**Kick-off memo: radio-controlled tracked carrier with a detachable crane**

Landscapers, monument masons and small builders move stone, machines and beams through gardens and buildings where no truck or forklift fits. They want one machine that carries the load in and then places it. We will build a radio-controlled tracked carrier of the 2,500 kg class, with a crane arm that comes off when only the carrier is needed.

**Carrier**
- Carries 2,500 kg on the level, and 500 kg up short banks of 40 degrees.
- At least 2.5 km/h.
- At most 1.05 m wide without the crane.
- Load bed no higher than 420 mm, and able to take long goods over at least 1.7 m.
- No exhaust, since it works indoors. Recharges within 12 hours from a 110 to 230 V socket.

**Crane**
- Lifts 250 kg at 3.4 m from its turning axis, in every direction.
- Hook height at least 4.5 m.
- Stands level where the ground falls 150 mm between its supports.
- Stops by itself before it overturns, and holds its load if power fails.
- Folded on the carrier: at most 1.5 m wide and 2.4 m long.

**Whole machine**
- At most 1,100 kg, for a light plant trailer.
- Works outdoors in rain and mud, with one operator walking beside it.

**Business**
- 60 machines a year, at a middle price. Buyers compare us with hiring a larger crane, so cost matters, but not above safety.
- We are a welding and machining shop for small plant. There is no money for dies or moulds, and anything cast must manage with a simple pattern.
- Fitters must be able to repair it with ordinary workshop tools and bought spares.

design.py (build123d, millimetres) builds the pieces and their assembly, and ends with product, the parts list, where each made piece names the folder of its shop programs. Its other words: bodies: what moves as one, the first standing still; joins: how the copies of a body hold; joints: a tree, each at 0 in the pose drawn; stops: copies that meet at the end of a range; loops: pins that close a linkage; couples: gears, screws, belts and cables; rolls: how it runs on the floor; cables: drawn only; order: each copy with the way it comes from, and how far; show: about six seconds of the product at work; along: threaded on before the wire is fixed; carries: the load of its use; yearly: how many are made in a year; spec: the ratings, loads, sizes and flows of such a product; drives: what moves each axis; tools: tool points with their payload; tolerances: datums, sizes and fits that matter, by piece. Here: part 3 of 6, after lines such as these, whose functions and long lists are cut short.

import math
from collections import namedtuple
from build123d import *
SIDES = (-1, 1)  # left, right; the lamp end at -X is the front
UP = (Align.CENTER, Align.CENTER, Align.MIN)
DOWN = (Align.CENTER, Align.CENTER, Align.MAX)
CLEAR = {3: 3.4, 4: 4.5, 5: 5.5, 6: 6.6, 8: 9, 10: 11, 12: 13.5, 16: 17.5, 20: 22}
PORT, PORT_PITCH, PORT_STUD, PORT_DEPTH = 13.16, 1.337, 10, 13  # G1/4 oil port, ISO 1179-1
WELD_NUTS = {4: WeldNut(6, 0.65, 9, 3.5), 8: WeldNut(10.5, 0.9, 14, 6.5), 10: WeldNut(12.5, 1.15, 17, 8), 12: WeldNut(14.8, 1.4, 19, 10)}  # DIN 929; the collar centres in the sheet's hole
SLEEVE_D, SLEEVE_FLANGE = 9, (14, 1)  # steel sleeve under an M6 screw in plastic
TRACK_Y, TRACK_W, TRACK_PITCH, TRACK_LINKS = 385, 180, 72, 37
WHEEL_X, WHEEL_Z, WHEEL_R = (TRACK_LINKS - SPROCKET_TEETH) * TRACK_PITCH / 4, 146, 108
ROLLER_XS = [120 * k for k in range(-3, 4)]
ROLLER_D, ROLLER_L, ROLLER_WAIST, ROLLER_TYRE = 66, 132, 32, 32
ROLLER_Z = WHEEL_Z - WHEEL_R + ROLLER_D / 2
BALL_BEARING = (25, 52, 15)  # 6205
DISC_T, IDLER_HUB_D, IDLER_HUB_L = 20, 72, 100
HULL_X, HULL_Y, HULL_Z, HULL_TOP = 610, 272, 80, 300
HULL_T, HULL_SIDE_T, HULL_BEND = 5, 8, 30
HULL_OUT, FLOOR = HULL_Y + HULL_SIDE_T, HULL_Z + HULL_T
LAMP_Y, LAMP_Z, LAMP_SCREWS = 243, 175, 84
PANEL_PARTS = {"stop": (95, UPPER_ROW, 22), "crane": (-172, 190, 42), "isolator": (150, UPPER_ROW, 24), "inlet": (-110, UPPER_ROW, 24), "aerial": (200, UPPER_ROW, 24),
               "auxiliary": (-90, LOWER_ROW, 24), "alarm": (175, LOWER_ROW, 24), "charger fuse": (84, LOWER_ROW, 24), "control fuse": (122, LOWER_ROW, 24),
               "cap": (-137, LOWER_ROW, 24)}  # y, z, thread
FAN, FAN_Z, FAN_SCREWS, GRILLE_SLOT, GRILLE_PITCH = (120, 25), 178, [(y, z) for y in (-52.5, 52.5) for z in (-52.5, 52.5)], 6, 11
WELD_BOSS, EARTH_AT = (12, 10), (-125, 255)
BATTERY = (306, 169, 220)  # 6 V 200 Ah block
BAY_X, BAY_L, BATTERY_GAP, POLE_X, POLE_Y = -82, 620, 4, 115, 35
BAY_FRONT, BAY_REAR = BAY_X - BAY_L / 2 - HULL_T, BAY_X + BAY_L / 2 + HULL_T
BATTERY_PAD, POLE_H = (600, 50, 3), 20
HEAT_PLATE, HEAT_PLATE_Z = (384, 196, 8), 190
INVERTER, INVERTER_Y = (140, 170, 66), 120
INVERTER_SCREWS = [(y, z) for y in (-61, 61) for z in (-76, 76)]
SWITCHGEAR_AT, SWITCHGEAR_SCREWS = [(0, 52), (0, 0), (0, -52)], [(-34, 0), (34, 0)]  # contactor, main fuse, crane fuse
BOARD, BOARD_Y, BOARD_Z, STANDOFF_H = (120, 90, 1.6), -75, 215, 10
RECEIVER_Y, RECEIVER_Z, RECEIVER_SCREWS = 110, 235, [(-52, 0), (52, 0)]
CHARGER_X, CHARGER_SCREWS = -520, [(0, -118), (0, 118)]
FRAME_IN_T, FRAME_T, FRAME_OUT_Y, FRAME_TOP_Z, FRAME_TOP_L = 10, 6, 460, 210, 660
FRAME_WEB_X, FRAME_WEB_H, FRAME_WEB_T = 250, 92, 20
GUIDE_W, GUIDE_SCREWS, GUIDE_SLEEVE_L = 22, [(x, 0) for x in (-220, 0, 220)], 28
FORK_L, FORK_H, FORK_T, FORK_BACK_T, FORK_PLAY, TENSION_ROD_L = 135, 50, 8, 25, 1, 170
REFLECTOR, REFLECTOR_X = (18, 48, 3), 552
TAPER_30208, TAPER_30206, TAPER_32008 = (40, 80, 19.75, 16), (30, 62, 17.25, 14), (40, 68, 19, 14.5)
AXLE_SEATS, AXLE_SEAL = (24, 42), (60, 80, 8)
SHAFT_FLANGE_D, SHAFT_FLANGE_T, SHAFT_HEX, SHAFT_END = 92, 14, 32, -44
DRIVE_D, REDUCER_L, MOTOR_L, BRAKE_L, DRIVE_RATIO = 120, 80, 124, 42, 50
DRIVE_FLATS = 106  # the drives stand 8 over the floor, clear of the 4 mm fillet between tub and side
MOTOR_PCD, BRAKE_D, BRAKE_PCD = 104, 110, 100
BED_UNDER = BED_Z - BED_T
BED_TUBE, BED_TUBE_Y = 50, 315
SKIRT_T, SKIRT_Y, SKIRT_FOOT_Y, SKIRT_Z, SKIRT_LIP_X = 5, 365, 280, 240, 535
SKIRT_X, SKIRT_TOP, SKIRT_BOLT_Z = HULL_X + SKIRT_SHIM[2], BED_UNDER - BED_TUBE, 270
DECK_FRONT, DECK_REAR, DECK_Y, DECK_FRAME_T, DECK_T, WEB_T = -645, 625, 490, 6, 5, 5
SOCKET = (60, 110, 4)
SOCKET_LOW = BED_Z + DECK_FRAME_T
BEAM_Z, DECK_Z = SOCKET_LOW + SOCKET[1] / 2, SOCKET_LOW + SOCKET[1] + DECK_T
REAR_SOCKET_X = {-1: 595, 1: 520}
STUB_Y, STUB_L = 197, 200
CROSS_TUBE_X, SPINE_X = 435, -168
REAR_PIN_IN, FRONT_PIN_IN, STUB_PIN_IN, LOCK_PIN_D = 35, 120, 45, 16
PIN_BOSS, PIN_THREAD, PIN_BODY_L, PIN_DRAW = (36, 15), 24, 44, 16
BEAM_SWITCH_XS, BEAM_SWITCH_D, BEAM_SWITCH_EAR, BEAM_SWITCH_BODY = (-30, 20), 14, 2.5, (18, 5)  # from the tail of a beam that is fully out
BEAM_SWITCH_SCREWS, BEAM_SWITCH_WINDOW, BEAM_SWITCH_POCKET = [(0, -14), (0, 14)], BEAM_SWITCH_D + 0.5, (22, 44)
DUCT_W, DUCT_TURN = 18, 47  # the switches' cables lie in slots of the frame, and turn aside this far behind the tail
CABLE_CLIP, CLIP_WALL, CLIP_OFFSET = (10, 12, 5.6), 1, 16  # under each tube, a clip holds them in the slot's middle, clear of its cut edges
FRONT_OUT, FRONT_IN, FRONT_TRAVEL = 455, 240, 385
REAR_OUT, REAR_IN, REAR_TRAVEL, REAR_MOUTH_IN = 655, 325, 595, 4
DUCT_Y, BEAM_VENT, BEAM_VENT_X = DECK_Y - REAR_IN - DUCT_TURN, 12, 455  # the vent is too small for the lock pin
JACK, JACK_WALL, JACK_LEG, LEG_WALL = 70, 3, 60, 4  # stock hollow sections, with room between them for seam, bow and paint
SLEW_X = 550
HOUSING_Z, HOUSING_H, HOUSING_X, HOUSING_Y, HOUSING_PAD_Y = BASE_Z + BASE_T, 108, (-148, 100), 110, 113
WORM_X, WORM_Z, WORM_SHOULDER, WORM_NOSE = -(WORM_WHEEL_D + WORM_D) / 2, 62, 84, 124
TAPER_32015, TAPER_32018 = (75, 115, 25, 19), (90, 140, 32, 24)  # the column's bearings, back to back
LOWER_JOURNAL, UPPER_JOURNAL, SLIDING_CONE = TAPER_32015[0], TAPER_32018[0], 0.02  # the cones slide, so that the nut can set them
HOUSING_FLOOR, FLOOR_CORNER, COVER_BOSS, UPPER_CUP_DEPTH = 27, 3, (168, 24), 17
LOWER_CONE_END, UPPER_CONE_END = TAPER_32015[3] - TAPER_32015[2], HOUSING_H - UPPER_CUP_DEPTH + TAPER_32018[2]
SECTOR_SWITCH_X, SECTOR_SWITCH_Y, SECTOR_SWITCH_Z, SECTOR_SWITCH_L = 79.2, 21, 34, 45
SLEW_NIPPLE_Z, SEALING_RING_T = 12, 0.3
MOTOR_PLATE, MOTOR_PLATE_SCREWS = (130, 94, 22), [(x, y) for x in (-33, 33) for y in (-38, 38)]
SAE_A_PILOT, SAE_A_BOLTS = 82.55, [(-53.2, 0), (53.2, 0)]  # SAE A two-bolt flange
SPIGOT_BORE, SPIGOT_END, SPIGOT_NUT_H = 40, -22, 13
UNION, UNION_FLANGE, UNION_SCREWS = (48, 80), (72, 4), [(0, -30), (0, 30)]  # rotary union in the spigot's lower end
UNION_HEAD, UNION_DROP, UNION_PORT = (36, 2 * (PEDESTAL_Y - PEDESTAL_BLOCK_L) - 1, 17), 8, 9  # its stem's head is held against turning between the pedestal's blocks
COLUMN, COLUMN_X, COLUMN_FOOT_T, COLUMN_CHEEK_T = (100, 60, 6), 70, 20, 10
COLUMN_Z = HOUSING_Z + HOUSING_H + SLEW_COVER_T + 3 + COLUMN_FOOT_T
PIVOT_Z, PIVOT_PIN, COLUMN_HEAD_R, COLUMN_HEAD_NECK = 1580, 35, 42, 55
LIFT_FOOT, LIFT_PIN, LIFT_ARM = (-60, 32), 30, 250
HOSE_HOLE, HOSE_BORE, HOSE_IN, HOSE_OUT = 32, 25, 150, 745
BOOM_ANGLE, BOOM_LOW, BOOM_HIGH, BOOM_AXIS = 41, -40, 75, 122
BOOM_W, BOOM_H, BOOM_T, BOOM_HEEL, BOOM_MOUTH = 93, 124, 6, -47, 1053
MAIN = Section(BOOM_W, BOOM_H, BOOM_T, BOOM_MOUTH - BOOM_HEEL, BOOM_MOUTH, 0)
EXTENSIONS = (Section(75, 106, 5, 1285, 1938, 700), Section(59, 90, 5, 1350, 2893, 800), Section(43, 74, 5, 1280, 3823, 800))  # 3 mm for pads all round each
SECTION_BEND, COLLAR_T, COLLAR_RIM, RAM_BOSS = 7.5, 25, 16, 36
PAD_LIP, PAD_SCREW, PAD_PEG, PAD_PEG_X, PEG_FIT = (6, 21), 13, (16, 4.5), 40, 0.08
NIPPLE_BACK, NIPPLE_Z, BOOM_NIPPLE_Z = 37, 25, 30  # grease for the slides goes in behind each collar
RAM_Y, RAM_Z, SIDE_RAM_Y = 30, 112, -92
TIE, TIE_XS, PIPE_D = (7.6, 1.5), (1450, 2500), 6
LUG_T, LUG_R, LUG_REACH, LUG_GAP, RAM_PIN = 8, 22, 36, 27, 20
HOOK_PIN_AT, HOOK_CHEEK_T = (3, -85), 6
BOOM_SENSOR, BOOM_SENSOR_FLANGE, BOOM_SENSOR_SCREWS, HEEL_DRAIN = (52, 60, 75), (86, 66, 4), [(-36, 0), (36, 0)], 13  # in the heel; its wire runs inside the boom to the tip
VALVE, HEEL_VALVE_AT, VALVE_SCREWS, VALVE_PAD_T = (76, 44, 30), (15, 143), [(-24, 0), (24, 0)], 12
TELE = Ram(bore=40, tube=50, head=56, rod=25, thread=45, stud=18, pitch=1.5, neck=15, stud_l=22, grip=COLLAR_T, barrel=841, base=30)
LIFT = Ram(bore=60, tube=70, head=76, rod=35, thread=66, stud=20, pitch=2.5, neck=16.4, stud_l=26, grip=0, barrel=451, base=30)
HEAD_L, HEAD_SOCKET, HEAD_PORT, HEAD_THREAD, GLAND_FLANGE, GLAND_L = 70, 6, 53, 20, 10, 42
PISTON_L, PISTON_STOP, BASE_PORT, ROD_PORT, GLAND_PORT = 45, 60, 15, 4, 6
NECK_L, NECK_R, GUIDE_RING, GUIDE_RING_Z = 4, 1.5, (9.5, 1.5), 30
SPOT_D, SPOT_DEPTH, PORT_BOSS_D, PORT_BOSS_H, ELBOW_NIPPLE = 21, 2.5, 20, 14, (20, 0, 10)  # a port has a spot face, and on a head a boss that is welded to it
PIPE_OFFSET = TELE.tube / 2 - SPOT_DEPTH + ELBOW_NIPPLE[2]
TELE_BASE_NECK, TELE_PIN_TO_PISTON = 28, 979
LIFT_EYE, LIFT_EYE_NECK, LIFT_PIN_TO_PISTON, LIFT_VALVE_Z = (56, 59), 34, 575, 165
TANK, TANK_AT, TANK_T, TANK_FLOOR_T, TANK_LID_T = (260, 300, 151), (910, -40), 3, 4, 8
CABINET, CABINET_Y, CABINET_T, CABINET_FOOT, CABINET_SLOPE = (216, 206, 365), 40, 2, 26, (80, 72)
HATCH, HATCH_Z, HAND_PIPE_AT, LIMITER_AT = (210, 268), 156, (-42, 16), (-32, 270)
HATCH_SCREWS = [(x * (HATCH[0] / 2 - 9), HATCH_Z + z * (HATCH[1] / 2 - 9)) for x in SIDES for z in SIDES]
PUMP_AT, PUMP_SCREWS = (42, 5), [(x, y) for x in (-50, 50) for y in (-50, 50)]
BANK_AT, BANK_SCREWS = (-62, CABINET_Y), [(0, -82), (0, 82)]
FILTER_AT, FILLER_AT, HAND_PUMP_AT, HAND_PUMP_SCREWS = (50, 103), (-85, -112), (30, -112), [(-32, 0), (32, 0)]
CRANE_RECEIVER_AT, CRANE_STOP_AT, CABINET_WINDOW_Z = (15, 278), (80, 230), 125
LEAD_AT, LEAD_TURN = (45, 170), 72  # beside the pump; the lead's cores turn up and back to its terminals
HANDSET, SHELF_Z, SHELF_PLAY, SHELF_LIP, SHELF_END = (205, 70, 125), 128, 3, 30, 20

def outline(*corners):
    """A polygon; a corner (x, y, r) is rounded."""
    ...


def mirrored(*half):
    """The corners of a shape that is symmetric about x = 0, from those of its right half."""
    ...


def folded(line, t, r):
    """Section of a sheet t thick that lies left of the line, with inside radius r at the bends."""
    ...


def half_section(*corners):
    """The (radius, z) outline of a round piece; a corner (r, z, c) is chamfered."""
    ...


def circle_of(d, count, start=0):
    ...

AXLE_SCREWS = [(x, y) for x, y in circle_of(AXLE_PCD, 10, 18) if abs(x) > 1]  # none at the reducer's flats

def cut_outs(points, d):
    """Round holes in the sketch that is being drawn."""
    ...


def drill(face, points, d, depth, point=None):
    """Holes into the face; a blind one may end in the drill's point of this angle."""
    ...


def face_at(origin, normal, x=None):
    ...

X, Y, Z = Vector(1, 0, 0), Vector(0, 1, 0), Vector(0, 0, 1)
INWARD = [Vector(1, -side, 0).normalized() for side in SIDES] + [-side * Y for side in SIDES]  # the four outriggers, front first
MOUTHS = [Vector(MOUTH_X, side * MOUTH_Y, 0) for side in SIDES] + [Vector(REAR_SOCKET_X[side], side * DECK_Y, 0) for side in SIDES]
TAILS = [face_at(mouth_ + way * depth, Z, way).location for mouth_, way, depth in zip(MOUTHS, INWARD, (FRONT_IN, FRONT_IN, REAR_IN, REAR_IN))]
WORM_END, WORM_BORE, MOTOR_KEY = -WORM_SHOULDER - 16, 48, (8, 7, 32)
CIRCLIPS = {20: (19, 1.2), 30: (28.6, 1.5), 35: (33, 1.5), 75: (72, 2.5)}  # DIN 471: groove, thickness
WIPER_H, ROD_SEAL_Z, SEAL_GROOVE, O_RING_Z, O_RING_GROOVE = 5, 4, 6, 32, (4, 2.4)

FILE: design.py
def make_cabinet_hatch():
    with BuildPart() as hatch:
        with BuildSketch():
            with Locations((0, HATCH_Z)):
                RectangleRounded(*HATCH, 6)
            cut_outs(HATCH_SCREWS, CLEAR[4])
        extrude(amount=CABINET_T)
    return hatch.part


def make_handset_shelf():
    """A tray with four walls, so that the handset stays on it on a slope."""
    t, end, depth = CABINET_T, (HANDSET[0] + SHELF_PLAY) / 2, HANDSET[1] + 2 * (CABINET_T + SHELF_PLAY)
    with BuildPart() as shelf:
        extrude(Plane.YZ * folded([(-depth, SHELF_LIP), (-depth, -t), (0, -t), (0, 50)], t, t), amount=end - t, both=True)
        ends = folded([(-end - t, SHELF_END), (-end - t, -t), (end + t, -t), (end + t, SHELF_END)], t, t)
        extrude(Plane.XZ.offset(depth / 2) * ends, amount=depth / 2 - 4 * t, both=True)
    return shelf.part


# Bought parts: fasteners, bearings and seals

HEADS = {3: 5.5, 4: 7, 5: 8.5, 6: 10, 8: 13, 10: 16, 12: 18, 16: 24}
FLATS = {4: 7, 8: 13, 10: 16, 12: 18, 16: 24, 20: 30}


def hexagon(flats, z, h, mode=Mode.ADD):
    extrude(Plane.XY.offset(z) * hexagon_sketch(flats), amount=h, mode=mode)


def hexagon_sketch(flats):
    with BuildSketch() as shape:
        RegularPolygon(flats / 2, 6, major_radius=False)
    return shape.sketch


def make_cap_screw(m, length):
    with BuildPart() as screw:  # ISO 4762
        Cylinder(m / 2, length, align=DOWN)
        Cylinder(HEADS[m] / 2, m, align=UP)
        hexagon(0.8 * m, m / 2, m, Mode.SUBTRACT)
    return screw.part


def make_button_screw(m, length):
    r, h = {4: 3.8, 6: 5.25, 8: 7, 10: 8.75}[m], 0.55 * m
    with BuildPart() as screw:  # ISO 7380
        revolve(half_section((0, -length), (m / 2, -length), (m / 2, 0), (r, 0), (r, 0.15 * h), (0.85 * r, 0.5 * h), (0.42 * r, h), (0, h)))
        hexagon(0.6 * m, 0.3 * h, h, Mode.SUBTRACT)
    return screw.part


def make_countersunk_screw(m, length):
    with BuildPart() as screw:  # ISO 10642
        revolve(half_section((0, -length), (m / 2, -length), (m / 2, -0.62 * m), (1.12 * m, 0), (0, 0)))
        hexagon(0.6 * m, -0.4 * m, m, Mode.SUBTRACT)
    return screw.part


def make_hex_bolt(m, length):
    with BuildPart() as bolt:  # ISO 4017
        Cylinder(m / 2, length, align=DOWN)
        hexagon(FLATS[m], 0, {8: 5.3, 10: 6.4, 12: 7.5, 20: 12.5}[m])
    return bolt.part


def make_eye_bolt():
    with BuildPart() as bolt:  # DIN 580 M10
        revolve(half_section((0, -17), (5, -17, 0.9), (5, 0), (12.5, 0), (12.5, 3.6), (2.8, 8), (0, 8)))
        with Locations(Pos(0, 0, 22.5) * Rot(90, 0, 0)):
            Torus(17.5, 5)
    return bolt.part


NUT_H = {4: 3.2, 16: 14.8}


def make_nut(m, h=None):
    h = h or NUT_H[m]
    with BuildPart() as nut:
        hexagon(FLATS[m], 0, h)
        Cylinder(m / 2, h, align=UP, mode=Mode.SUBTRACT)
    return nut.part


def make_weld_nut(m):
    """Stands on the sheet at z = 0."""
    size = WELD_NUTS[m]
    with BuildPart() as nut:
        hexagon(size.flats, 0, size.h)
        Cylinder(size.hole / 2 - 0.05, size.collar, align=DOWN)
        drill(Plane.XY.offset(size.h), [(0, 0)], m, size.h + size.collar)
    return nut.part


def make_ring(bore, outside, h):
    with BuildPart() as ring:
        Cylinder(outside / 2, h, align=UP)
        Cylinder(bore / 2, h, align=UP, mode=Mode.SUBTRACT)
    return ring.part


def make_rod(d, length):
    with BuildPart() as rod:
        Cylinder(d / 2, length, align=DOWN)
    return rod.part


def make_slotted_nut(bore, outside, h):
    with BuildPart() as nut:  # DIN 981
        add(make_ring(bore, outside, h))
        with PolarLocations(outside / 2, 4):
            Box(6, 7, h, align=UP, mode=Mode.SUBTRACT)
    return nut.part


def make_standoff():
    with BuildPart() as standoff:
        hexagon(5.5, 0, STANDOFF_H)
        Cylinder(1.5, 5, align=DOWN)
        drill(Plane.XY.offset(STANDOFF_H), [(0, 0)], 3, 7)
    return standoff.part


def make_circlip(d):
    (groove, t), size = CIRCLIPS[d], min(d, 50)
    with BuildPart() as clip:  # DIN 471
        with BuildSketch():
            with Locations((0, 0.03 * size)):
                Circle(groove / 2 + 0.11 * size)
            with Locations((0, -groove / 2 - 1)):
                RectangleRounded(0.55 * size, 0.3 * size, 1)
            Circle(groove / 2, mode=Mode.SUBTRACT)
            Rectangle(0.16 * size, d, align=(Align.CENTER, Align.MAX), mode=Mode.SUBTRACT)
        extrude(amount=t)
    return clip.part


def pull_ring(d, z):
    """A collar at z, with a stem and a ring above it."""
    revolve(Pos(0, 0, z) * half_section((0, 0), (d / 2, 0), (d / 2, 4), (6, 4), (6, 14, 1), (0, 14)))
    with Locations(Pos(0, 0, z + 23) * Rot(90, 0, 0)):
        Torus(14, 1.5)


PIN_REACH, PIN_STEM = 14, 8


def make_lock_pin():
    """The sprung plunger: it rides on the beam's side and drops into the next hole, so that a beam stops where it is fully out."""
    r = LOCK_PIN_D / 2 - 0.05
    with BuildPart() as pin_:
        revolve(half_section((0, -PIN_REACH), (r, -PIN_REACH, 1.5), (r, PIN_DRAW), (PIN_STEM / 2, PIN_DRAW), (PIN_STEM / 2, PIN_BODY_L), (0, PIN_BODY_L)))
        pull_ring(18, PIN_BODY_L)
    return pin_.part


def make_lock_pin_body():
    r = PIN_THREAD / 2
    with BuildPart() as body:
        revolve(half_section((0, 1), (r, 1, 1), (r, PIN_BODY_L, 1), (0, PIN_BODY_L)))
        hexagon(27, PIN_BOSS[1], 10)
        drill(Plane.XY.offset(PIN_BODY_L), [(0, 0)], PIN_STEM + 0.2, PIN_BODY_L)
        drill(face_at((0, 0, 0), -Z), [(0, 0)], LOCK_PIN_D + 0.1, 2 * PIN_DRAW)
    return body.part


COTTER_Z = -SOCKET[0] - 2


def make_stowage_pin():
    with BuildPart() as pin_:
        revolve(half_section((0, -70), (LOCK_PIN_D / 2 - 0.05, -70, 1.5), (LOCK_PIN_D / 2 - 0.05, 0), (0, 0)))
        pull_ring(22, 0)
        drill(face_at((LOCK_PIN_D / 2, 0, COTTER_Z), X), [(0, 0)], 3.2, LOCK_PIN_D)
    return pin_.part


def make_spring_cotter():
    with BuildPart() as cotter:
        with BuildLine() as line:
            FilletPolyline((-20, 0), (32, 0), (32, 13), (20, 13), (11, 5.5), (0, 10.3), (-11, 5.5), (-20, 12), radius=5)
        with BuildSketch(Plane.YZ.offset(-20)):
            Circle(1.5)
        sweep(path=line.line)
    return cotter.part


def make_cup(bearing):
    bore, outside, _, cup = bearing
    r = outside / 2 - 0.28 * (outside - bore) / 2
    with BuildPart() as ring:
        revolve(half_section((r, 0), (outside / 2, 0, 1), (outside / 2, cup), (r + 0.22 * cup, cup)))
    return ring.part


def make_cone(bearing):
    bore, outside, width, cup = bearing
    r = outside / 2 - 0.28 * (outside - bore) / 2 - 0.04
    with BuildPart() as ring:
        revolve(half_section((bore / 2, 1.5), (r + 0.33, 1.5), (r + 0.22 * cup, cup), (r - 2, width - 1), (r - 2, width), (bore / 2, width, 0.5)))
    return ring.part


def make_shaft_seal(d, outside, w):
    r, h = d / 2, (outside - d) / 2
    with BuildPart() as seal:
        revolve(half_section((r + h, 0), (r + h, w, 0.6), (r + 2, w), (r, w - 1), (r + 1.5, 0.6 * w), (r, 0.28 * w), (r + 2.5, 0.05 * w), (r + 3, 0.7 * w), (r + h - 2.5, 0.7 * w), (r + h - 2.5, 0)))
    return seal.part


def make_sealing_ring():
    """Clamped on the lower cone; its rim runs on the cup."""
    bore, knee, rim, rise = LOWER_JOURNAL / 2 + 0.1, 51, TAPER_32015[1] / 2 - 0.3, -LOWER_CONE_END - 0.05
    with BuildPart() as ring:
        revolve(half_section((bore, 0), (bore, -SEALING_RING_T), (knee + 0.1, -SEALING_RING_T), (rim, rise - 0.4), (rim, rise), (knee, 0)))
    return ring.part


def make_u_cup(d):
    r = d / 2
    with BuildPart() as seal:
        revolve(half_section((r + 0.2, 0), (r + 3.8, 0), (r + 4.3, 4.1), (r + 3.5, 5), (r + 2.8, 5), (r + 2, 2.7), (r + 1.2, 5), (r + 0.5, 5), (r - 0.3, 4.1)))
    return seal.part


def make_wiper(d):
    r = d / 2
    with BuildPart() as wiper:
        revolve(half_section((r + 4, 0), (r + 4, WIPER_H), (r + 1.5, WIPER_H), (r + 0.8, WIPER_H + 2), (r, WIPER_H + 2), (r + 0.6, 0)))
    return wiper.part


def make_guide_ring(ram):
    with BuildPart() as ring:
        add(make_ring(ram.bore - 2 * GUIDE_RING[1], ram.bore - 0.06, GUIDE_RING[0]))
        Box(ram.bore, 2, GUIDE_RING[0], align=(Align.MIN, Align.CENTER, Align.MIN), mode=Mode.SUBTRACT)
    return ring.part


def make_o_ring(bore, cord):
    with BuildPart() as ring:
        Torus((bore + cord) / 2, cord / 2)
    return ring.part


def make_sleeve(length):
    with BuildPart() as sleeve:
        Cylinder(SLEEVE_D / 2, length, align=UP)
        with Locations((0, 0, length)):
            Cylinder(SLEEVE_FLANGE[0] / 2, SLEEVE_FLANGE[1], align=UP)
        Cylinder(CLEAR[6] / 2, length + SLEEVE_FLANGE[1], align=UP, mode=Mode.SUBTRACT)
    return sleeve.part


def make_grommet(hole, bore, t):
    lip = hole / 2 + (hole - bore) / 4
    with BuildPart() as grommet:
        revolve(half_section((bore / 2, -t - 2), (lip, -t - 2), (lip, -t), (hole / 2, -t), (hole / 2, 0), (lip, 0), (lip, 2), (bore / 2, 2)))
    return grommet.part


def make_elbow():
    """Also the shape of a banjo fitting; either is set to its pipe and then locked on its seal."""
    reach, _, rise = ELBOW_NIPPLE
    with BuildPart() as elbow:
        Cylinder(PORT / 2, PORT_STUD, align=DOWN)
        Cylinder(9, 2, align=UP)
        hexagon(17, 2, 16)
        with Locations(Pos(0, 0, rise) * Rot(0, 90, 0)):
            Cylinder(6, reach, align=UP)
            Cylinder(3, reach, align=UP, mode=Mode.SUBTRACT)
        drill(face_at((0, 0, -PORT_STUD), -Z), [(0, 0)], 6, PORT_STUD + rise + 3)
    return elbow.part


def make_port_plug():
    with BuildPart() as plug:
        Cylinder(PORT / 2, PORT_STUD, align=DOWN)
        Cylinder(9, 4, align=UP)
        hexagon(6, -2, 6, Mode.SUBTRACT)
    return plug.part


def make_pipe_tie():
    """Round a telescope barrel and the pipe beside it, at +X."""
    (w, t), r = TIE, TELE.tube / 2
    tangent = math.acos((r - PIPE_D / 2) / PIPE_OFFSET)
    with BuildPart() as tie:
        with BuildSketch():
            for more, mode in ((t, Mode.ADD), (0, Mode.SUBTRACT)):
                a, b = [Vector(x + (radius + more) * math.cos(tangent), (radius + more) * math.sin(tangent)) for x, radius in ((0, r), (PIPE_OFFSET, PIPE_D / 2))]
                with BuildLine():
                    Line(a, b)
                    ThreePointArc(b, (PIPE_OFFSET + PIPE_D / 2 + more, 0), (b.X, -b.Y))
                    Line((b.X, -b.Y), (a.X, -a.Y))
                    ThreePointArc((a.X, -a.Y), (-r - more, 0), a)
                make_face(mode=mode)
        extrude(amount=w / 2, both=True)
        with Locations(face_at((0, r + t / 2, 0), Y)):
            Box(10, w + 4, 8, align=UP)
            with Locations((0, 0, t)):
                Box(4, w, 8, align=UP, mode=Mode.SUBTRACT)  # the pawl's window
    return tie.part


def make_cable_clip():
    """Stuck on at z = 0; the cables run along X, and go in from the side under its tongue."""
    length, w, h = CABLE_CLIP
    with BuildPart() as clip:
        with BuildSketch(Plane.YZ):
            Rectangle(w, h, align=(Align.CENTER, Align.MAX))
            with Locations((0, -CLIP_WALL)):
                RectangleRounded(w - 2 * CLIP_WALL, h - 2 * CLIP_WALL, 1, align=(Align.CENTER, Align.MAX), mode=Mode.SUBTRACT)
                Rectangle(w, 2, align=(Align.MIN, Align.MAX), mode=Mode.SUBTRACT)
        extrude(amount=length / 2, both=True)
    return clip.part


def make_grease_nipple():
    with BuildPart() as nipple:
        revolve(half_section((0, -6), (4, -6), (4, 0), (2.5, 0), (2.5, 6), (3.3, 7), (3.3, 9), (2, 10), (0, 10)))
        hexagon(9, 0, 3)
    return nipple.part


# Bought parts: track drive, from the hull's inner face along -Z

MOTOR_AT, BRAKE_AT = -HULL_SIDE_T - REDUCER_L, -HULL_SIDE_T - REDUCER_L - MOTOR_L
ENCODER_AT, ENCODER_SCREWS = BRAKE_AT - BRAKE_L, [(0, -24), (0, 24)]
MOTOR_SCREWS, BRAKE_SCREWS = circle_of(MOTOR_PCD, 4, 45), circle_of(BRAKE_PCD, 3)


def make_reducer_case():
    r = DRIVE_D / 2
    with BuildPart() as case:
        revolve(half_section((31.1, 0), (32, 0), (32, 3), (39.95, 3, 0.5), (39.95, 0), (r, 0, 1), (r, -REDUCER_L), (15.1, -REDUCER_L), (15.1, -53), (45.5, -53), (45.5, -21.8), (31.1, -21.8)))
        Box(2 * DRIVE_D, DRIVE_FLATS, 3 * REDUCER_L, mode=Mode.INTERSECT)
        drill(Plane.XY, AXLE_SCREWS, 8, 18)
        drill(face_at((0, 0, -REDUCER_L), -Z), MOTOR_SCREWS, 6, 16)
    return case.part


def make_reducer_output():
    with BuildPart() as carrier:
        revolve(half_section((0, -1), (31, -1), (31, -22), (45, -22), (45, -52.8), (0, -52.8)))
        hexagon(SHAFT_HEX + 0.1, 0, -38, Mode.SUBTRACT)
    return carrier.part


def motor_shaft(z, length, mode):
    """The motor's 19 mm shaft where it has a flat."""
    with BuildSketch(Plane.XY.offset(z), mode=Mode.PRIVATE) as end:
        Circle(9.5)
        with Locations((13, 0)):
            Rectangle(10, 20, mode=Mode.SUBTRACT)
    extrude(end.sketch, amount=length, mode=mode)


def make_reducer_input():
    with BuildPart() as sun:
        with Locations((0, 0, -53.2)):
            Cylinder(15, REDUCER_L - 53.5, align=DOWN)
        motor_shaft(-REDUCER_L, 24, Mode.SUBTRACT)
    return sun.part


def make_motor_stator():
    with BuildPart() as motor:
        revolve(half_section((9.6, 0), (DRIVE_D / 2, 0), (DRIVE_D / 2, -12), (57, -12), (57, -MOTOR_L, 2), (9.6, -MOTOR_L), (9.6, -104), (36.5, -104), (36.5, -20), (9.6, -20)))
        Box(2 * DRIVE_D, DRIVE_FLATS, 3 * MOTOR_L, mode=Mode.INTERSECT)
        back = face_at((0, 0, -MOTOR_L), -Z)
        drill(back, MOTOR_SCREWS, 13, MOTOR_L - 12)
        drill(back, MOTOR_SCREWS, CLEAR[6], MOTOR_L)
        drill(back, BRAKE_SCREWS, 5, 10)
        with Locations((-60, 0, -MOTOR_L / 2)):
            Box(24, 30, 80)
        with Locations(*[face_at((-72, 0, -MOTOR_L / 2 + z), -X) for z in (-26, 0, 26)]):
            Cylinder(4, 12, align=UP)
    return motor.part


def make_motor_rotor():
    with BuildPart() as rotor:
        Cylinder(9.5, MOTOR_L, align=DOWN)
        with Locations((0, 0, -20.2)):
            Cylinder(36, 83.6, align=DOWN)
        motor_shaft(0, 23, Mode.ADD)
        motor_shaft(-MOTOR_L, -BRAKE_L - 8, Mode.ADD)
    return rotor.part


def make_brake_body():
    with BuildPart() as brake:
        revolve(half_section((38.5, 0), (BRAKE_D / 2, 0), (BRAKE_D / 2, -BRAKE_L, 0.5), (11, -BRAKE_L), (11, -12), (38.5, -12)))
        back = face_at((0, 0, -BRAKE_L), -Z)
        drill(back, BRAKE_SCREWS, CLEAR[5], BRAKE_L)
        drill(back, ENCODER_SCREWS, 4, 10)
    return brake.part


def make_brake_disc():
    with BuildPart() as disc:
        with Locations((0, 0, -0.2)):
            Cylinder(38, 11.6, align=DOWN)
        motor_shaft(0, -12, Mode.SUBTRACT)
    return disc.part


def make_encoder():
    with BuildPart() as encoder:
        with BuildSketch():
            SlotOverall(60, 38, rotation=90)
            cut_outs(ENCODER_SCREWS, CLEAR[4])
        extrude(amount=-4)
        Cylinder(18, 13, align=DOWN)
        drill(Plane.XY, [(0, 0)], 20, 9)
    return encoder.part

# Bought parts: electrics

def make_battery():
    with BuildPart() as battery:
        with BuildSketch():
            RectangleRounded(*BATTERY[:2], 6)
        extrude(amount=BATTERY[2])
        with Locations(*[(end * POLE_X, POLE_Y, BATTERY[2]) for end in SIDES]):
            Cylinder(9, POLE_H, align=UP)
    return battery.part


def make_battery_pad():
    with BuildPart() as pad:
        Box(*BATTERY_PAD, align=DOWN)
    return pad.part


def cased(flange, case, screws, hole):
    """A case on a foot flange (length, width, thickness), with its fixing holes."""
    with BuildPart() as unit:
        with BuildSketch():
            RectangleRounded(*flange[:2], 3)
            cut_outs(screws, hole)
        extrude(amount=flange[2])
        with BuildSketch():
            RectangleRounded(*case[:2], 5)
        extrude(amount=case[2])
    return unit.part


PHASE_STUDS, SUPPLY_STUDS, SIGNAL_PLUG = [(x, -25) for x in (-26, 0, 26)], [(-25, 55), (25, 55)], (0, -65)


def make_inverter():
    with BuildPart() as inverter:
        add(cased((*INVERTER[:2], 6), (104, INVERTER[1] - 2, INVERTER[2]), INVERTER_SCREWS, CLEAR[6]))
        with Locations(Plane.XY.offset(INVERTER[2])):
            with Locations(*PHASE_STUDS, *SUPPLY_STUDS):
                Cylinder(5, 12, align=UP)
            with Locations(SIGNAL_PLUG):
                Box(60, 20, 12, align=UP)
    return inverter.part


SWITCHGEAR_STUDS, CONTACTOR_H, FUSE_H = [(-15, 0), (15, 0)], 66, 36


def switchgear(h):
    with BuildPart() as unit:
        add(cased((82, 40, 6), (54, 46, h), SWITCHGEAR_SCREWS, CLEAR[6]))
        with Locations(*[(*p, h) for p in SWITCHGEAR_STUDS]):
            Cylinder(5, 12, align=UP)
    return unit.part


def make_contactor():
    return switchgear(CONTACTOR_H)


def make_fuse_holder():
    return switchgear(FUSE_H)


def make_charger():
    return cased((100, 252, 5), (110, 216, 70), CHARGER_SCREWS, CLEAR[6])


def make_fan():
    size, h = FAN
    with BuildPart() as fan:
        with BuildSketch():
            RectangleRounded(size, size, 5)
            cut_outs([(0, 0)], size - 4.4)
            cut_outs(FAN_SCREWS, 4.3)
        extrude(amount=h)
        Cylinder(21, h, align=UP)
        with PolarLocations(0, 2, 45, 180):
            Box(size - 2, 5, 3, align=UP)  # struts
        with PolarLocations(37, 7), Locations(Pos(0, 0, 15) * Rot(35, 0, 0)):
            Box(36, 24, 1.5)  # blades
    return fan.part


def make_receiver():
    return cased((116, 60, 4), (90, 76, 36), RECEIVER_SCREWS, CLEAR[4])


def make_crane_receiver():
    with BuildPart() as receiver:
        add(make_receiver())
        with Locations(face_at((45, 22, 22), X)):
            Cylinder(4, 75, align=UP)
            Cylinder(6, 14, align=UP)
    return receiver.part


def make_sector_switch():
    with BuildPart() as switch:
        Cylinder(4, SECTOR_SWITCH_L, align=UP)
    return switch.part


def make_beam_switch():
    """Lies under a socket's floor at z = 0; its face stands just below the floor's inside."""
    with BuildPart() as switch:
        with BuildSketch():
            SlotOverall(38, 10, rotation=90)
            cut_outs(BEAM_SWITCH_SCREWS, CLEAR[4])
        extrude(amount=-BEAM_SWITCH_EAR)
        Cylinder(BEAM_SWITCH_BODY[0] / 2, BEAM_SWITCH_BODY[1], align=DOWN)
        Cylinder(BEAM_SWITCH_D / 2, SOCKET[2] - 0.5, align=UP)
    return switch.part


BOOM_SENSOR_NOZZLE, BOOM_SENSOR_PLUG, ANCHOR_L = 8, 16, COLLAR_T + 10


def make_boom_sensor():
    """Its flange bears at z = 0, and its wire leaves along +Z."""
    with BuildPart() as sensor:
        with BuildSketch():
            RectangleRounded(*BOOM_SENSOR_FLANGE[:2], 6)
            cut_outs(BOOM_SENSOR_SCREWS, CLEAR[6])
        extrude(amount=-BOOM_SENSOR_FLANGE[2])
        with BuildSketch():
            RectangleRounded(*BOOM_SENSOR[:2], 8)
        extrude(amount=BOOM_SENSOR[2])
        Cylinder(5, BOOM_SENSOR[2] + BOOM_SENSOR_NOZZLE, align=UP)
        Cylinder(7, BOOM_SENSOR_PLUG, align=DOWN)
    return sensor.part


def make_wire_anchor():
    with BuildPart() as anchor:
        add(make_hex_bolt(8, 16))
        Cylinder(3, ANCHOR_L, align=DOWN)
        drill(face_at((3, 0, 4 - ANCHOR_L), X), [(0, 0)], 3, 6)
    return anchor.part


TRANSDUCER_L = 58


def make_transducer():
    with BuildPart() as sensor:
        revolve(half_section((0, -PORT_STUD), (PORT / 2, -PORT_STUD), (PORT / 2, 0), (9.4, 0), (9.4, TRANSDUCER_L - 12, 1), (6, TRANSDUCER_L - 12), (6, TRANSDUCER_L), (0, TRANSDUCER_L)))
        hexagon(19, 3, 10)
    return sensor.part


def make_lamp():
    with BuildPart() as lamp:
        with BuildSketch():
            RectangleRounded(32, LAMP_SCREWS + 16, 8)
            cut_outs([(0, side * LAMP_SCREWS / 2) for side in SIDES], CLEAR[4])
        extrude(amount=5)
        with BuildSketch():
            RectangleRounded(26, LAMP_SCREWS - 12, 8)
        extrude(amount=12, taper=10)
        Cylinder(4.8, 10, align=DOWN)
    return lamp.part


def make_reflector():
    with BuildPart() as reflector:
        with BuildSketch():
            RectangleRounded(*REFLECTOR[:2], 4)
        extrude(amount=REFLECTOR[2], taper=10)
    return reflector.part


def panel_part(d, collar, rise, depth):
    """A part that sits in one panel hole, its collar at z = 0."""
    with BuildPart() as body:
        revolve(half_section((0, -depth), (d / 2 - 1, -depth), (d / 2 - 1, -16), (d / 2, -16), (d / 2, 0), (collar / 2, 0), (collar / 2, rise, 2), (0, rise)))
    return body.part


def make_stop_button():
    with BuildPart() as button:
        add(panel_part(22, 29.5, 11, 47))
        revolve(half_section((0, 11), (9, 11), (9, 20), (20, 20, 1.5), (20, 36, 7), (0, 39)))
    return button.part


def make_isolator():
    with BuildPart() as isolator:
        add(panel_part(24, 44, 8, 42))
        Box(10, 40, 20, align=UP)
    return isolator.part


def make_panel_socket():
    with BuildPart() as socket_:
        add(panel_part(24, 34, 12, 40))
        drill(Plane.XY.offset(12), circle_of(10, 3), 4, 14)
    return socket_.part


def make_panel_dome():
    return panel_part(24, 34, 16, 30)


def make_panel_fuse():
    return panel_part(24, 30, 14, 30)


def make_crane_socket():
    with BuildPart() as socket_:
        add(panel_part(42, 56, 12, 42))
        drill(Plane.XY.offset(12), [(0, 0)], 34, 28)
    return socket_.part


def make_crane_plug():
    with BuildPart() as plug:
        revolve(half_section((0, -14), (17, -14, 1), (17, 12), (22, 12), (22, 42), (14, 60), (0, 60)))
    return plug.part


CAP_NOSE, CAP_HOLDER_H = (34, 26), 28


def make_cap_holder():
    with BuildPart() as holder:
        add(panel_part(24, 42, CAP_HOLDER_H, 18))
        drill(Plane.XY.offset(CAP_HOLDER_H), [(0, 0)], *CAP_NOSE)
    return holder.part


def make_socket_cap():
    """Goes into the crane's socket when the deck is off: it seals it, and closes the stop loop."""
    r, length = CAP_NOSE[0] / 2, CAP_NOSE[1]
    with BuildPart() as cap:
        revolve(half_section((0, -length), (r, -length, 1), (r, 0), (21, 0), (21, 14, 2), (0, 14)))
    return cap.part


def make_cable_gland():
    with BuildPart() as gland_:
        revolve(half_section((11, -9), (16, -9), (16, 0), (19, 0), (19, 20, 4), (11, 20)))
    return gland_.part


def make_handset_body():
    with BuildPart() as body:
        with BuildSketch():
            RectangleRounded(*HANDSET[:2], 14)
        extrude(amount=55)
        fillet(body.edges().group_by(Axis.Z)[0], 8)
    return body.part


def make_handset_stop():
    with BuildPart() as button:
        revolve(half_section((0, 0), (8, 0), (8, 6), (12, 6), (12, 14, 3), (0, 15)))
    return button.part


def make_handset_console():
    length, w, h = HANDSET
    with BuildPart() as console:
        with BuildSketch(Plane.XY.offset(55)):
            RectangleRounded(length, w, 14)
        extrude(amount=h - 80)
        with Locations(*[(x, 0, h - 25) for x in (-55, 0, 55)]):  # levers
            Cone(14, 6, 22, align=UP)
            Cylinder(5, 42, align=UP)
            with Locations((0, 0, 44)):
                Sphere(10)
        with BuildLine():  # guard rail
            rail = FilletPolyline((-length / 2 + 14, -18, h - 30), (-length / 2 + 2, -18, h + 45), (length / 2 + 8, -18, h + 20), (length / 2 - 14, -18, h - 30), radius=20)
        with BuildSketch(Plane(rail @ 0, z_dir=rail % 0)):
            Circle(6)
        sweep()
    return console.part


# Bought parts: hydraulics and hook

def make_slew_motor():
    with BuildPart() as motor:
        with BuildSketch():
            add(outline(*mirrored((24, -45, 40), (69, 0, 14), (24, 45, 40))))
            cut_outs(SAE_A_BOLTS, CLEAR[12])
        extrude(amount=14)
        revolve(half_section((0, -6.5), (SAE_A_PILOT / 2, -6.5, 0.5), (SAE_A_PILOT / 2, 0), (42, 0), (42, 78), (44, 78), (44, 112), (42, 112), (42, 172, 4), (0, 172)))  # the last 60 mm hold the brake
        with Locations((0, -38, 48)):
            Box(56, 20, 56)
        drill(face_at((0, 0, -6.5), -Z), [(0, 0)], 25.1, 60)
    return motor.part


def make_slew_motor_shaft():
    with BuildPart() as shaft:
        revolve(half_section((0, -55), (12.5, -55, 1), (12.5, 53.3), (0, 53.3)))
        with Locations((15.5 - MOTOR_KEY[1] / 2, 0, -30)):
            Box(MOTOR_KEY[1], MOTOR_KEY[0], MOTOR_KEY[2])
    return shaft.part


def make_slew_valve():
    with BuildPart() as valve:
        with Locations((0, -68, 48)):
            Box(44, 40, 44)
        with Locations(*[face_at((x, -88, 48), -Y) for x in (-12, 12)]):
            Cylinder(8, 24, align=UP)
    return valve.part


def union_stem(play, mode):
    """The stem with the collar that keeps it in the body."""
    r, top = 15 + play, UNION[1] - 10 + play
    revolve(half_section((0, -UNION_DROP), (r, -UNION_DROP), (r, 30 - play), (r + 2, 30 - play), (r + 2, 34 + play), (r, 34 + play), (r, top), (0, top)), mode=mode)


def make_union_body():
    """Turns with the spigot, on whose end its flange bears at z = 0; hoses and cables leave its top."""
    with BuildPart() as body:
        Cylinder(UNION[0] / 2, UNION[1], align=UP)
        Cylinder(UNION_FLANGE[0] / 2, UNION_FLANGE[1], align=DOWN)
        drill(Plane.XY, UNION_SCREWS, CLEAR[4], UNION_FLANGE[1])
        union_stem(0.1, Mode.SUBTRACT)
    return body.part


def make_union_stem():
    """Hoses and cable enter its head from +X."""
    reach, w, h = UNION_HEAD
    with BuildPart() as stem:
        with BuildSketch(Plane.XY.offset(-UNION_DROP)):
            Circle(22)
            with Locations((reach, 0)):
                RectangleRounded(reach - 8, w, 2, align=(Align.MAX, Align.CENTER))
        extrude(amount=-h)
        union_stem(0, Mode.ADD)
    return stem.part


VALVE_GAUGE = face_at((0, -VALVE[1] / 2, VALVE[2] / 2), -Y)  # a port on the ring side's line
VALVE_NIPPLES = [(end * (VALVE[0] / 2 + 14), y, VALVE[2] / 2) for end in SIDES for y in (-11, 11)]


def make_holding_valve():
    with BuildPart() as valve:
        Box(*VALVE, align=UP)
        chamfer(valve.edges().filter_by(Axis.X), 2)
        with Locations(*[face_at((0, y, VALVE[2] / 2), X) for y in (-11, 11)]):
            Cylinder(7, VALVE[0] + 28)
        with Locations(Plane.XY.offset(VALVE[2])):
            Cylinder(11, 9, align=UP)
        drill(Plane.XY.offset(VALVE[2]), VALVE_SCREWS, CLEAR[6], VALVE[2])
        drill(VALVE_GAUGE, [(0, 0)], PORT, PORT_DEPTH)
    return valve.part


PUMP_TERMINALS = [(8, CABINET_Y + LEAD_AT[0] - PUMP_AT[1] + side * 10, LEAD_AT[1] + LEAD_TURN) for side in SIDES]  # their ends look towards -X


def make_pump_unit():
    with BuildPart() as pump:
        add(cased((116, 116, 12), (84, 84, 50), PUMP_SCREWS, CLEAR[8]))
        revolve(half_section((0, -140), (22, -140), (22, -85), (8, -85), (8, -70), (42, -70), (42, 0), (42, 50), (56, 50), (56, 250, 10), (0, 250)))
        x, y, z = PUMP_TERMINALS[1]
        with Locations((x + 10, y + 9, z)):
            Box(20, 62, 36, align=(Align.MIN, Align.MAX, Align.CENTER))  # start relay
        with Locations(*[face_at(end, X) for end in PUMP_TERMINALS]):
            Cylinder(5, 10, align=UP)
    return pump.part


BANK_PORTS = [(-30, y, CABINET_WINDOW_Z) for y in (-50, -30, -10, 10, 30, 50)]
BANK_H, COIL, COILS = 145, (24, 45), [(13 * (-1) ** k, 20 * (k - 3)) for k in range(7)]  # two for each spool, and the dump valve's


def make_valve_bank():
    with BuildPart() as bank:
        add(cased((64, 184, 12), (60, 148, BANK_H), BANK_SCREWS, CLEAR[8]))
        with Locations(*[(*coil, BANK_H) for coil in COILS]):
            Cylinder(COIL[0] / 2, COIL[1], align=UP)
            Cylinder(6, COIL[1] + 12, align=UP)  # screw-in override, for the hand pump
    return bank.part


def make_return_filter():
    with BuildPart() as unit:
        revolve(half_section((0, -60), (10, -60), (10, -TANK_LID_T), (12, -TANK_LID_T), (12, 0), (28, 0), (28, 100, 6), (0, 100)))
    return unit.part


def make_filler_cap():
    with BuildPart() as cap:
        revolve(half_section((0, -TANK_LID_T), (12, -TANK_LID_T), (12, 0), (16, 0), (16, 14), (24, 14), (24, 38, 4), (0, 38)))
    return cap.part


HAND_PUMP_CASE, HAND_PUMP_RAM = (48, 44, 72), (12, 46)


def make_hand_pump():
    with BuildPart() as pump:
        add(cased((80, 40, 8), HAND_PUMP_CASE, HAND_PUMP_SCREWS, CLEAR[6]))
        Cylinder(6, 110, align=DOWN)
    return pump.part


LEVER_PIVOT = (-5, -22, 55)


def make_pump_lever():
    with BuildPart() as lever:
        with BuildLine():
            path = FilletPolyline((0, -53, 125), (-8, -53, 10), (-78, -53, -88), radius=30)
        with BuildSketch(Plane(path @ 0, z_dir=path % 0)):
            Circle(7)
        sweep()
        with Locations(face_at(LEVER_PIVOT, -Y)):
            Cylinder(10, 42, align=UP)
    return lever.part


SHACKLE_DROP, SHACKLE_Y = 51.5, 14.5


def make_shackle():
    with BuildPart() as shackle:
        with BuildLine():
            bow = FilletPolyline((0, -SHACKLE_Y, -15), (0, -SHACKLE_Y, -SHACKLE_DROP), (0, SHACKLE_Y, -SHACKLE_DROP), (0, SHACKLE_Y, -15), radius=14)
        with BuildSketch(Plane(bow @ 0, z_dir=bow % 0)):
            Circle(6)
        sweep()
        with Locations(*[face_at((0, side * SHACKLE_Y, 0), Y) for side in SIDES]):
            Cylinder(20, 13)
        drill(face_at((0, 23, 0), Y), [(0, 0)], RAM_PIN + 0.3, 46)
    return shackle.part


SWIVEL_Z = -SHACKLE_DROP - 34.5


def make_hook_swivel():
    with BuildPart() as swivel:
        with Locations(Pos(0, 0, 30) * Rot(90, 0, 0)):
            Torus(15, 4.4)
        Cylinder(13, 15, align=UP)
        drill(face_at((0, 0, 0), -Z), [(0, 0)], 12.1, 6)
        drill(Plane.XY.offset(10), [(0, 0)], 18, 4.2)
    return swivel.part


def make_hook():
    rows = [(0, 0, 13), (-3, -18, 13), (-18, -42, 13), (-30, -66, 14), (-27, -90, 15), (-8, -105, 15), (14, -104, 13), (29, -88, 10), (33, -66, 5)]
    with BuildPart() as hook:
        for before, (x, z, r), after in zip([(0, 10), *rows], rows, [*rows[1:], rows[-1]]):
            way = (0, 0, -1) if z == 0 else (after[0] - before[0], 0, after[1] - before[1])
            with BuildSketch(Plane((x, 0, z - 0.1), x_dir=Y, z_dir=way)):
                Ellipse(0.8 * r, r)
        loft()
        with Locations((0, 0, -2)):
            Cylinder(6, 8, align=UP)
        with Locations((0, 0, 5.9)):
            Cylinder(8.9, 4, align=UP)
    return hook.part


def make_hook_latch():
    with BuildPart() as latch:
        extrude(Plane.XZ * outline((13, -9), (16, -9), (32.5, -64.8), (29.5, -65.4)), amount=5, both=True)
    return latch.part


# Places

def at(origin, z=Z, x=None):
    return face_at(origin, z, x).location


def upright(x, y, z, t):
    """For a plate t thick that stands along the tracks, its middle at y."""
    return at((x, y + t / 2, z), -Y)


def across(x, y, z):
    """For a plate that stands across, from x towards +X."""
    return at((x, y, z), X)


def on(place, points, z=0):
    return [place * Pos(x, y, z) for x, y in points]


FLIP = Rot(180, 0, 0)
ENDS = [Rot(0, 0, 180), Rot(0, 0, 0)]  # front, rear
DRIVES = [at((WHEEL_X, side * HULL_OUT, WHEEL_Z), side * Y) for side in SIDES]
IDLERS = [at((-WHEEL_X, side * TRACK_Y, WHEEL_Z), side * Y) for side in SIDES]
ROLLERS = [at((x, side * TRACK_Y, ROLLER_Z), side * Y) for side in SIDES for x in ROLLER_XS]
BEARINGS = [hub * turn * Pos(0, 0, length / 2 - BALL_BEARING[2]) for hubs, length in ((ROLLERS, ROLLER_L), (IDLERS, IDLER_HUB_L)) for hub in hubs for turn in (FLIP, Pos())]
AXLE_BEARINGS = [drive * place for drive in DRIVES for place in (Pos(0, 0, AXLE_SEATS[0]) * FLIP, Pos(0, 0, AXLE_SEATS[1]))]
GUIDE_SLEEVES = [p for side in SIDES for p in on(Pos(0, side * TRACK_Y, FRAME_TOP_Z), GUIDE_SCREWS)]
TENSION_WASHER = (17, 30, 3)
TENSION_WASHER_XS = (-FRAME_WEB_X - FRAME_WEB_T / 2 - TENSION_WASHER[2], -FRAME_WEB_X + FRAME_WEB_T / 2)
TENSION_NUT_XS = (-WHEEL_X + FORK_L - NUT_H[16], -WHEEL_X + FORK_L + FORK_BACK_T, TENSION_WASHER_XS[0] - NUT_H[16], TENSION_WASHER_XS[1] + TENSION_WASHER[2])
BATTERIES = [Pos(BAY_X + end * (BATTERY[0] + BATTERY_GAP) / 2, side * (BATTERY[1] + BATTERY_GAP) / 2, FLOOR) * Rot(0, 0, 90 - 90 * side) for end, side in ((1, 1), (-1, 1), (-1, -1), (1, -1))]
HEAT = across(BAY_REAR + WELD_BOSS[1], 0, HEAT_PLATE_Z)
GEAR = HEAT * Pos(0, 0, HEAT_PLATE[2])
INVERTERS, SWITCHGEAR = on(GEAR, [(side * INVERTER_Y, 0) for side in SIDES]), on(GEAR, SWITCHGEAR_AT)
CHARGER, EARTH = Pos(CHARGER_X, 0, FLOOR + WELD_BOSS[1]), at((HULL_X - HULL_T - WELD_BOSS[1], *EARTH_AT), -X)
FAN_PLACE = at((HULL_X - HULL_T, 0, FAN_Z), -X)
CONTROLLER, RECEIVER = at((BAY_FRONT, BOARD_Y, BOARD_Z), -X, -Y), at((BAY_FRONT, RECEIVER_Y, RECEIVER_Z), -X, -Y)
LAMPS = [end * across(HULL_X, side * LAMP_Y, LAMP_Z) for end in ENDS for side in SIDES]
PANEL = {name: across(HULL_X, y, z) for name, (y, z, _) in PANEL_PARTS.items()}
RING_NUT_H = 6
BED_TUBE_Z = BED_UNDER - BED_TUBE / 2
SKIRT_NUT_Z = SKIRT_TOP - SKIRT_T - WELD_NUTS[10].h

JACKS = [at(mouth_ - way * (out + JACK / 2), Z, way) for mouth_, way, out in zip(MOUTHS, INWARD, (FRONT_OUT, FRONT_OUT, REAR_OUT, REAR_OUT))]
PIN_WAYS = [Vector(-1, -side, 0).normalized() for side in SIDES] + [X, X] + [-side * Y for side in SIDES]
PIN_SPOTS = [mouth_ + way * depth for mouth_, way, depth in zip(MOUTHS, INWARD, (FRONT_PIN_IN, FRONT_PIN_IN, REAR_PIN_IN, REAR_PIN_IN))]
PIN_SPOTS += [Vector(DECK_FRONT + STUB_PIN_IN, side * STUB_Y, 0) for side in SIDES]
DECK_PINS = [at(spot + way * SOCKET[0] / 2 + Z * BEAM_Z, way, Z) for spot, way in zip(PIN_SPOTS, PIN_WAYS)]
LOCK_PINS, STOWAGE_PINS = DECK_PINS[:4], DECK_PINS[4:]
BEAM_SWITCHES = [tail * Pos(x, 0, SOCKET_LOW) for tail in TAILS for x in BEAM_SWITCH_XS]
CABLE_CLIPS = [tail * Pos(DUCT_TURN, side * CLIP_OFFSET, SOCKET_LOW) * Rot(0, 0, 90) for side, tail in zip(SIDES, TAILS)]
CABLE_CLIPS += [Pos(x + CLIP_OFFSET, side * DUCT_Y, SOCKET_LOW) for x in (*REAR_SOCKET_X.values(), CROSS_TUBE_X) for side in SIDES]

SLEW = Pos(SLEW_X, 0, HOUSING_Z)
SLEW_TOP = SLEW * Pos(0, 0, HOUSING_H)
SLEW_BEARINGS = SLEW * Pos(0, 0, TAPER_32015[3]) * FLIP, SLEW_TOP * Pos(0, 0, -UPPER_CUP_DEPTH)
SECTOR_SWITCHES = [SLEW * across(SECTOR_SWITCH_X, side * SECTOR_SWITCH_Y, SECTOR_SWITCH_Z) for side in SIDES]
WORM = SLEW * at((WORM_X, 0, WORM_Z), Y)
WORM_NEAR, WORM_FAR = WORM * FLIP * Pos(0, 0, HOUSING_PAD_Y), WORM * Pos(0, 0, HOUSING_PAD_Y)
WORM_BEARINGS = WORM * Pos(0, 0, -WORM_SHOULDER - TAPER_30206[2]), WORM * Pos(0, 0, WORM_SHOULDER + TAPER_32008[2]) * FLIP
SLEW_MOTOR = WORM_FAR * Pos(0, 0, MOTOR_PLATE[2])
UNION_PLACE = SLEW * Pos(0, 0, SPIGOT_END)
FOOT = Pos(SLEW_X, 0, COLUMN_Z)
PIVOT = Vector(SLEW_X + COLUMN_X, 0, PIVOT_Z)
ALONG = Vector(-math.cos(math.radians(BOOM_ANGLE)), 0, math.sin(math.radians(BOOM_ANGLE)))
ABOVE = Vector(ALONG.Z, 0, -ALONG.X)
HEEL = at(PIVOT, ABOVE, ALONG)  # its +Y is the robot's left
BOOM = HEEL * Pos(0, 0, BOOM_AXIS)
LIFT_LOW, LIFT_HIGH = Vector(SLEW_X + LIFT_FOOT[0], 0, COLUMN_Z + LIFT_FOOT[1]), PIVOT + ALONG * LIFT_ARM
LIFT_WAY = (LIFT_HIGH - LIFT_LOW).normalized()
LIFT_HEAD = LIFT_EYE_NECK + LIFT.base + LIFT.barrel + HEAD_L
LIFT_RAM = at(LIFT_LOW + LIFT_WAY * LIFT_HEAD, -LIFT_WAY, -Y)
LIFT_BASE = LIFT_RAM * Pos(0, 0, HEAD_L + LIFT.barrel) * Rot(0, 0, 90)
LIFT_PISTON = LIFT_RAM * Pos(0, 0, LIFT_HEAD + LIFT_PIN_TO_PISTON - (LIFT_HIGH - LIFT_LOW).length)
LIFT_PAD = at(LIFT_LOW + LIFT_WAY * LIFT_VALVE_Z - Y * LIFT.tube / 2, -Y, LIFT_WAY)
VALVE_PADS = [LIFT_PAD, HEEL * at((HEEL_VALVE_AT[0], BOOM_W / 2, HEEL_VALVE_AT[1]), Y)]
LIFT_VALVE, HEEL_VALVE = [pad * Pos(0, 0, VALVE_PAD_T) for pad in VALVE_PADS]
TRANSDUCERS = [LIFT_BASE * at((0, LIFT.tube / 2 - SPOT_DEPTH, BASE_PORT), Y), LIFT_VALVE * VALVE_GAUGE.location]  # piston side, ring side
HOSE_HOLES = [FOOT * at((COLUMN_X + side * COLUMN[0] / 2, 0, z), side * X) for side, z in zip(SIDES, (HOSE_IN, HOSE_OUT))]
COLLARS = [BOOM_MOUTH - COLLAR_T, EXTENSIONS[0].mouth - COLLAR_T, EXTENSIONS[1].mouth - COLLAR_T, EXTENSIONS[2].mouth]
TELE_BASE_PIN = HEAD_L + TELE.barrel + TELE.base + TELE_BASE_NECK
HEEL_PLATE, WIRE_ANCHOR = BOOM * across(BOOM_HEEL - COLLAR_T, 0, 0), BOOM * across(COLLARS[3] + COLLAR_T, 0, 0)
RAMS = [BOOM * at((COLLARS[1] - LUG_REACH - TELE_BASE_PIN, RAM_Y, RAM_Z), X, Z), BOOM * at((COLLARS[1], -RAM_Y, RAM_Z), -X, Z), BOOM * at((COLLARS[2], SIDE_RAM_Y, 0), -X, Z)]
PISTONS = [ram * Pos(0, 0, PISTON_STOP) for ram in RAMS]
ROD_EYES = [place * at((0, 0, -TELE_PIN_TO_PISTON), Y, Z) for place in PISTONS]
RAM_PINS = [BOOM * at((BOOM_HEEL + LUG_REACH, RAM_Y, RAM_Z), Y, -X), BOOM * at((COLLARS[1] - LUG_REACH, RAM_Y, RAM_Z), Y),
            BOOM * at((COLLARS[2] - LUG_REACH, -RAM_Y, RAM_Z), Y), BOOM * at((COLLARS[3] - LUG_REACH, SIDE_RAM_Y, 0), -Y)]
PAD_WAYS = (-Z, Z, -Y, Y)
HALVES = [[BOOM * Pos(e.mouth - e.length, 0, 0) * turn for turn in (Pos(), FLIP)] for e in EXTENSIONS]
PADS = [BOOM * at((e.mouth, way.Y * (e.w / 2 - e.wall), way.Z * (e.h / 2 - e.wall)), way.cross(X)) for e in (MAIN, *EXTENSIONS[:2]) for way in PAD_WAYS]
REAR_PADS = [BOOM * at((e.mouth - e.length + PAD_PEG_X, way.Y * e.w / 2, way.Z * e.h / 2), way) for e in EXTENSIONS for way in PAD_WAYS]
BOOM_NIPPLES = [BOOM * at((BOOM_MOUTH - NIPPLE_BACK, side * BOOM_W / 2, row * BOOM_NIPPLE_Z), side * Y) for side in SIDES for row in SIDES]
BOOM_NIPPLES += [half * at((e.length - NIPPLE_BACK, -e.w / 2, NIPPLE_Z), -Y) for e, halves in zip(EXTENSIONS[:2], HALVES) for half in halves]
VALLEY = math.sqrt(PIPE_OFFSET ** 2 - RAM_Y ** 2)  # how high a pipe lies between the two upper cylinders
TIES = [BOOM * at((TIE_XS[0], RAM_Y, RAM_Z), -X, (0, -RAM_Y, VALLEY)), BOOM * at((TIE_XS[1], SIDE_RAM_Y, 0), X, Z)]
PAD_SLEEVES = [pad * across(0, -PAD_SCREW, 0) for pad in PADS]
HOOK_AT = (BOOM * Pos(EXTENSIONS[2].mouth + HOOK_PIN_AT[0], 0, HOOK_PIN_AT[1])).position
PINS = {"pivot": at(PIVOT - Y * BOOM_W / 2, -Y, ABOVE), "rod": at(LIFT_HIGH - Y * BOOM_W / 2, -Y, ABOVE), "foot": at(LIFT_LOW - Y * (COLUMN[1] / 2 + COLUMN_CHEEK_T), -Y),
        "hook": at(HOOK_AT - Y * (EXTENSIONS[2].w / 2 + HOOK_CHEEK_T), -Y)}
RAM_PIN_HEADS = [place * Pos(0, 0, LUG_GAP / 2 + LUG_T) for place in RAM_PINS]


def clipped(head_, d, grip):
    return head_ * Pos(0, 0, -grip - CIRCLIPS[d][1] - 0.05)


def ported(place, z, outside, way):
    """A port's spot face on a cylinder of this diameter; an elbow's nipple looks towards way."""
    return place * at((outside / 2 - SPOT_DEPTH, 0, z), X, way)


PORT_BOSSES = [ported(place, HEAD_PORT, TELE.head, Z) for place in RAMS] + [ported(LIFT_RAM, HEAD_PORT, LIFT.head, Z)]
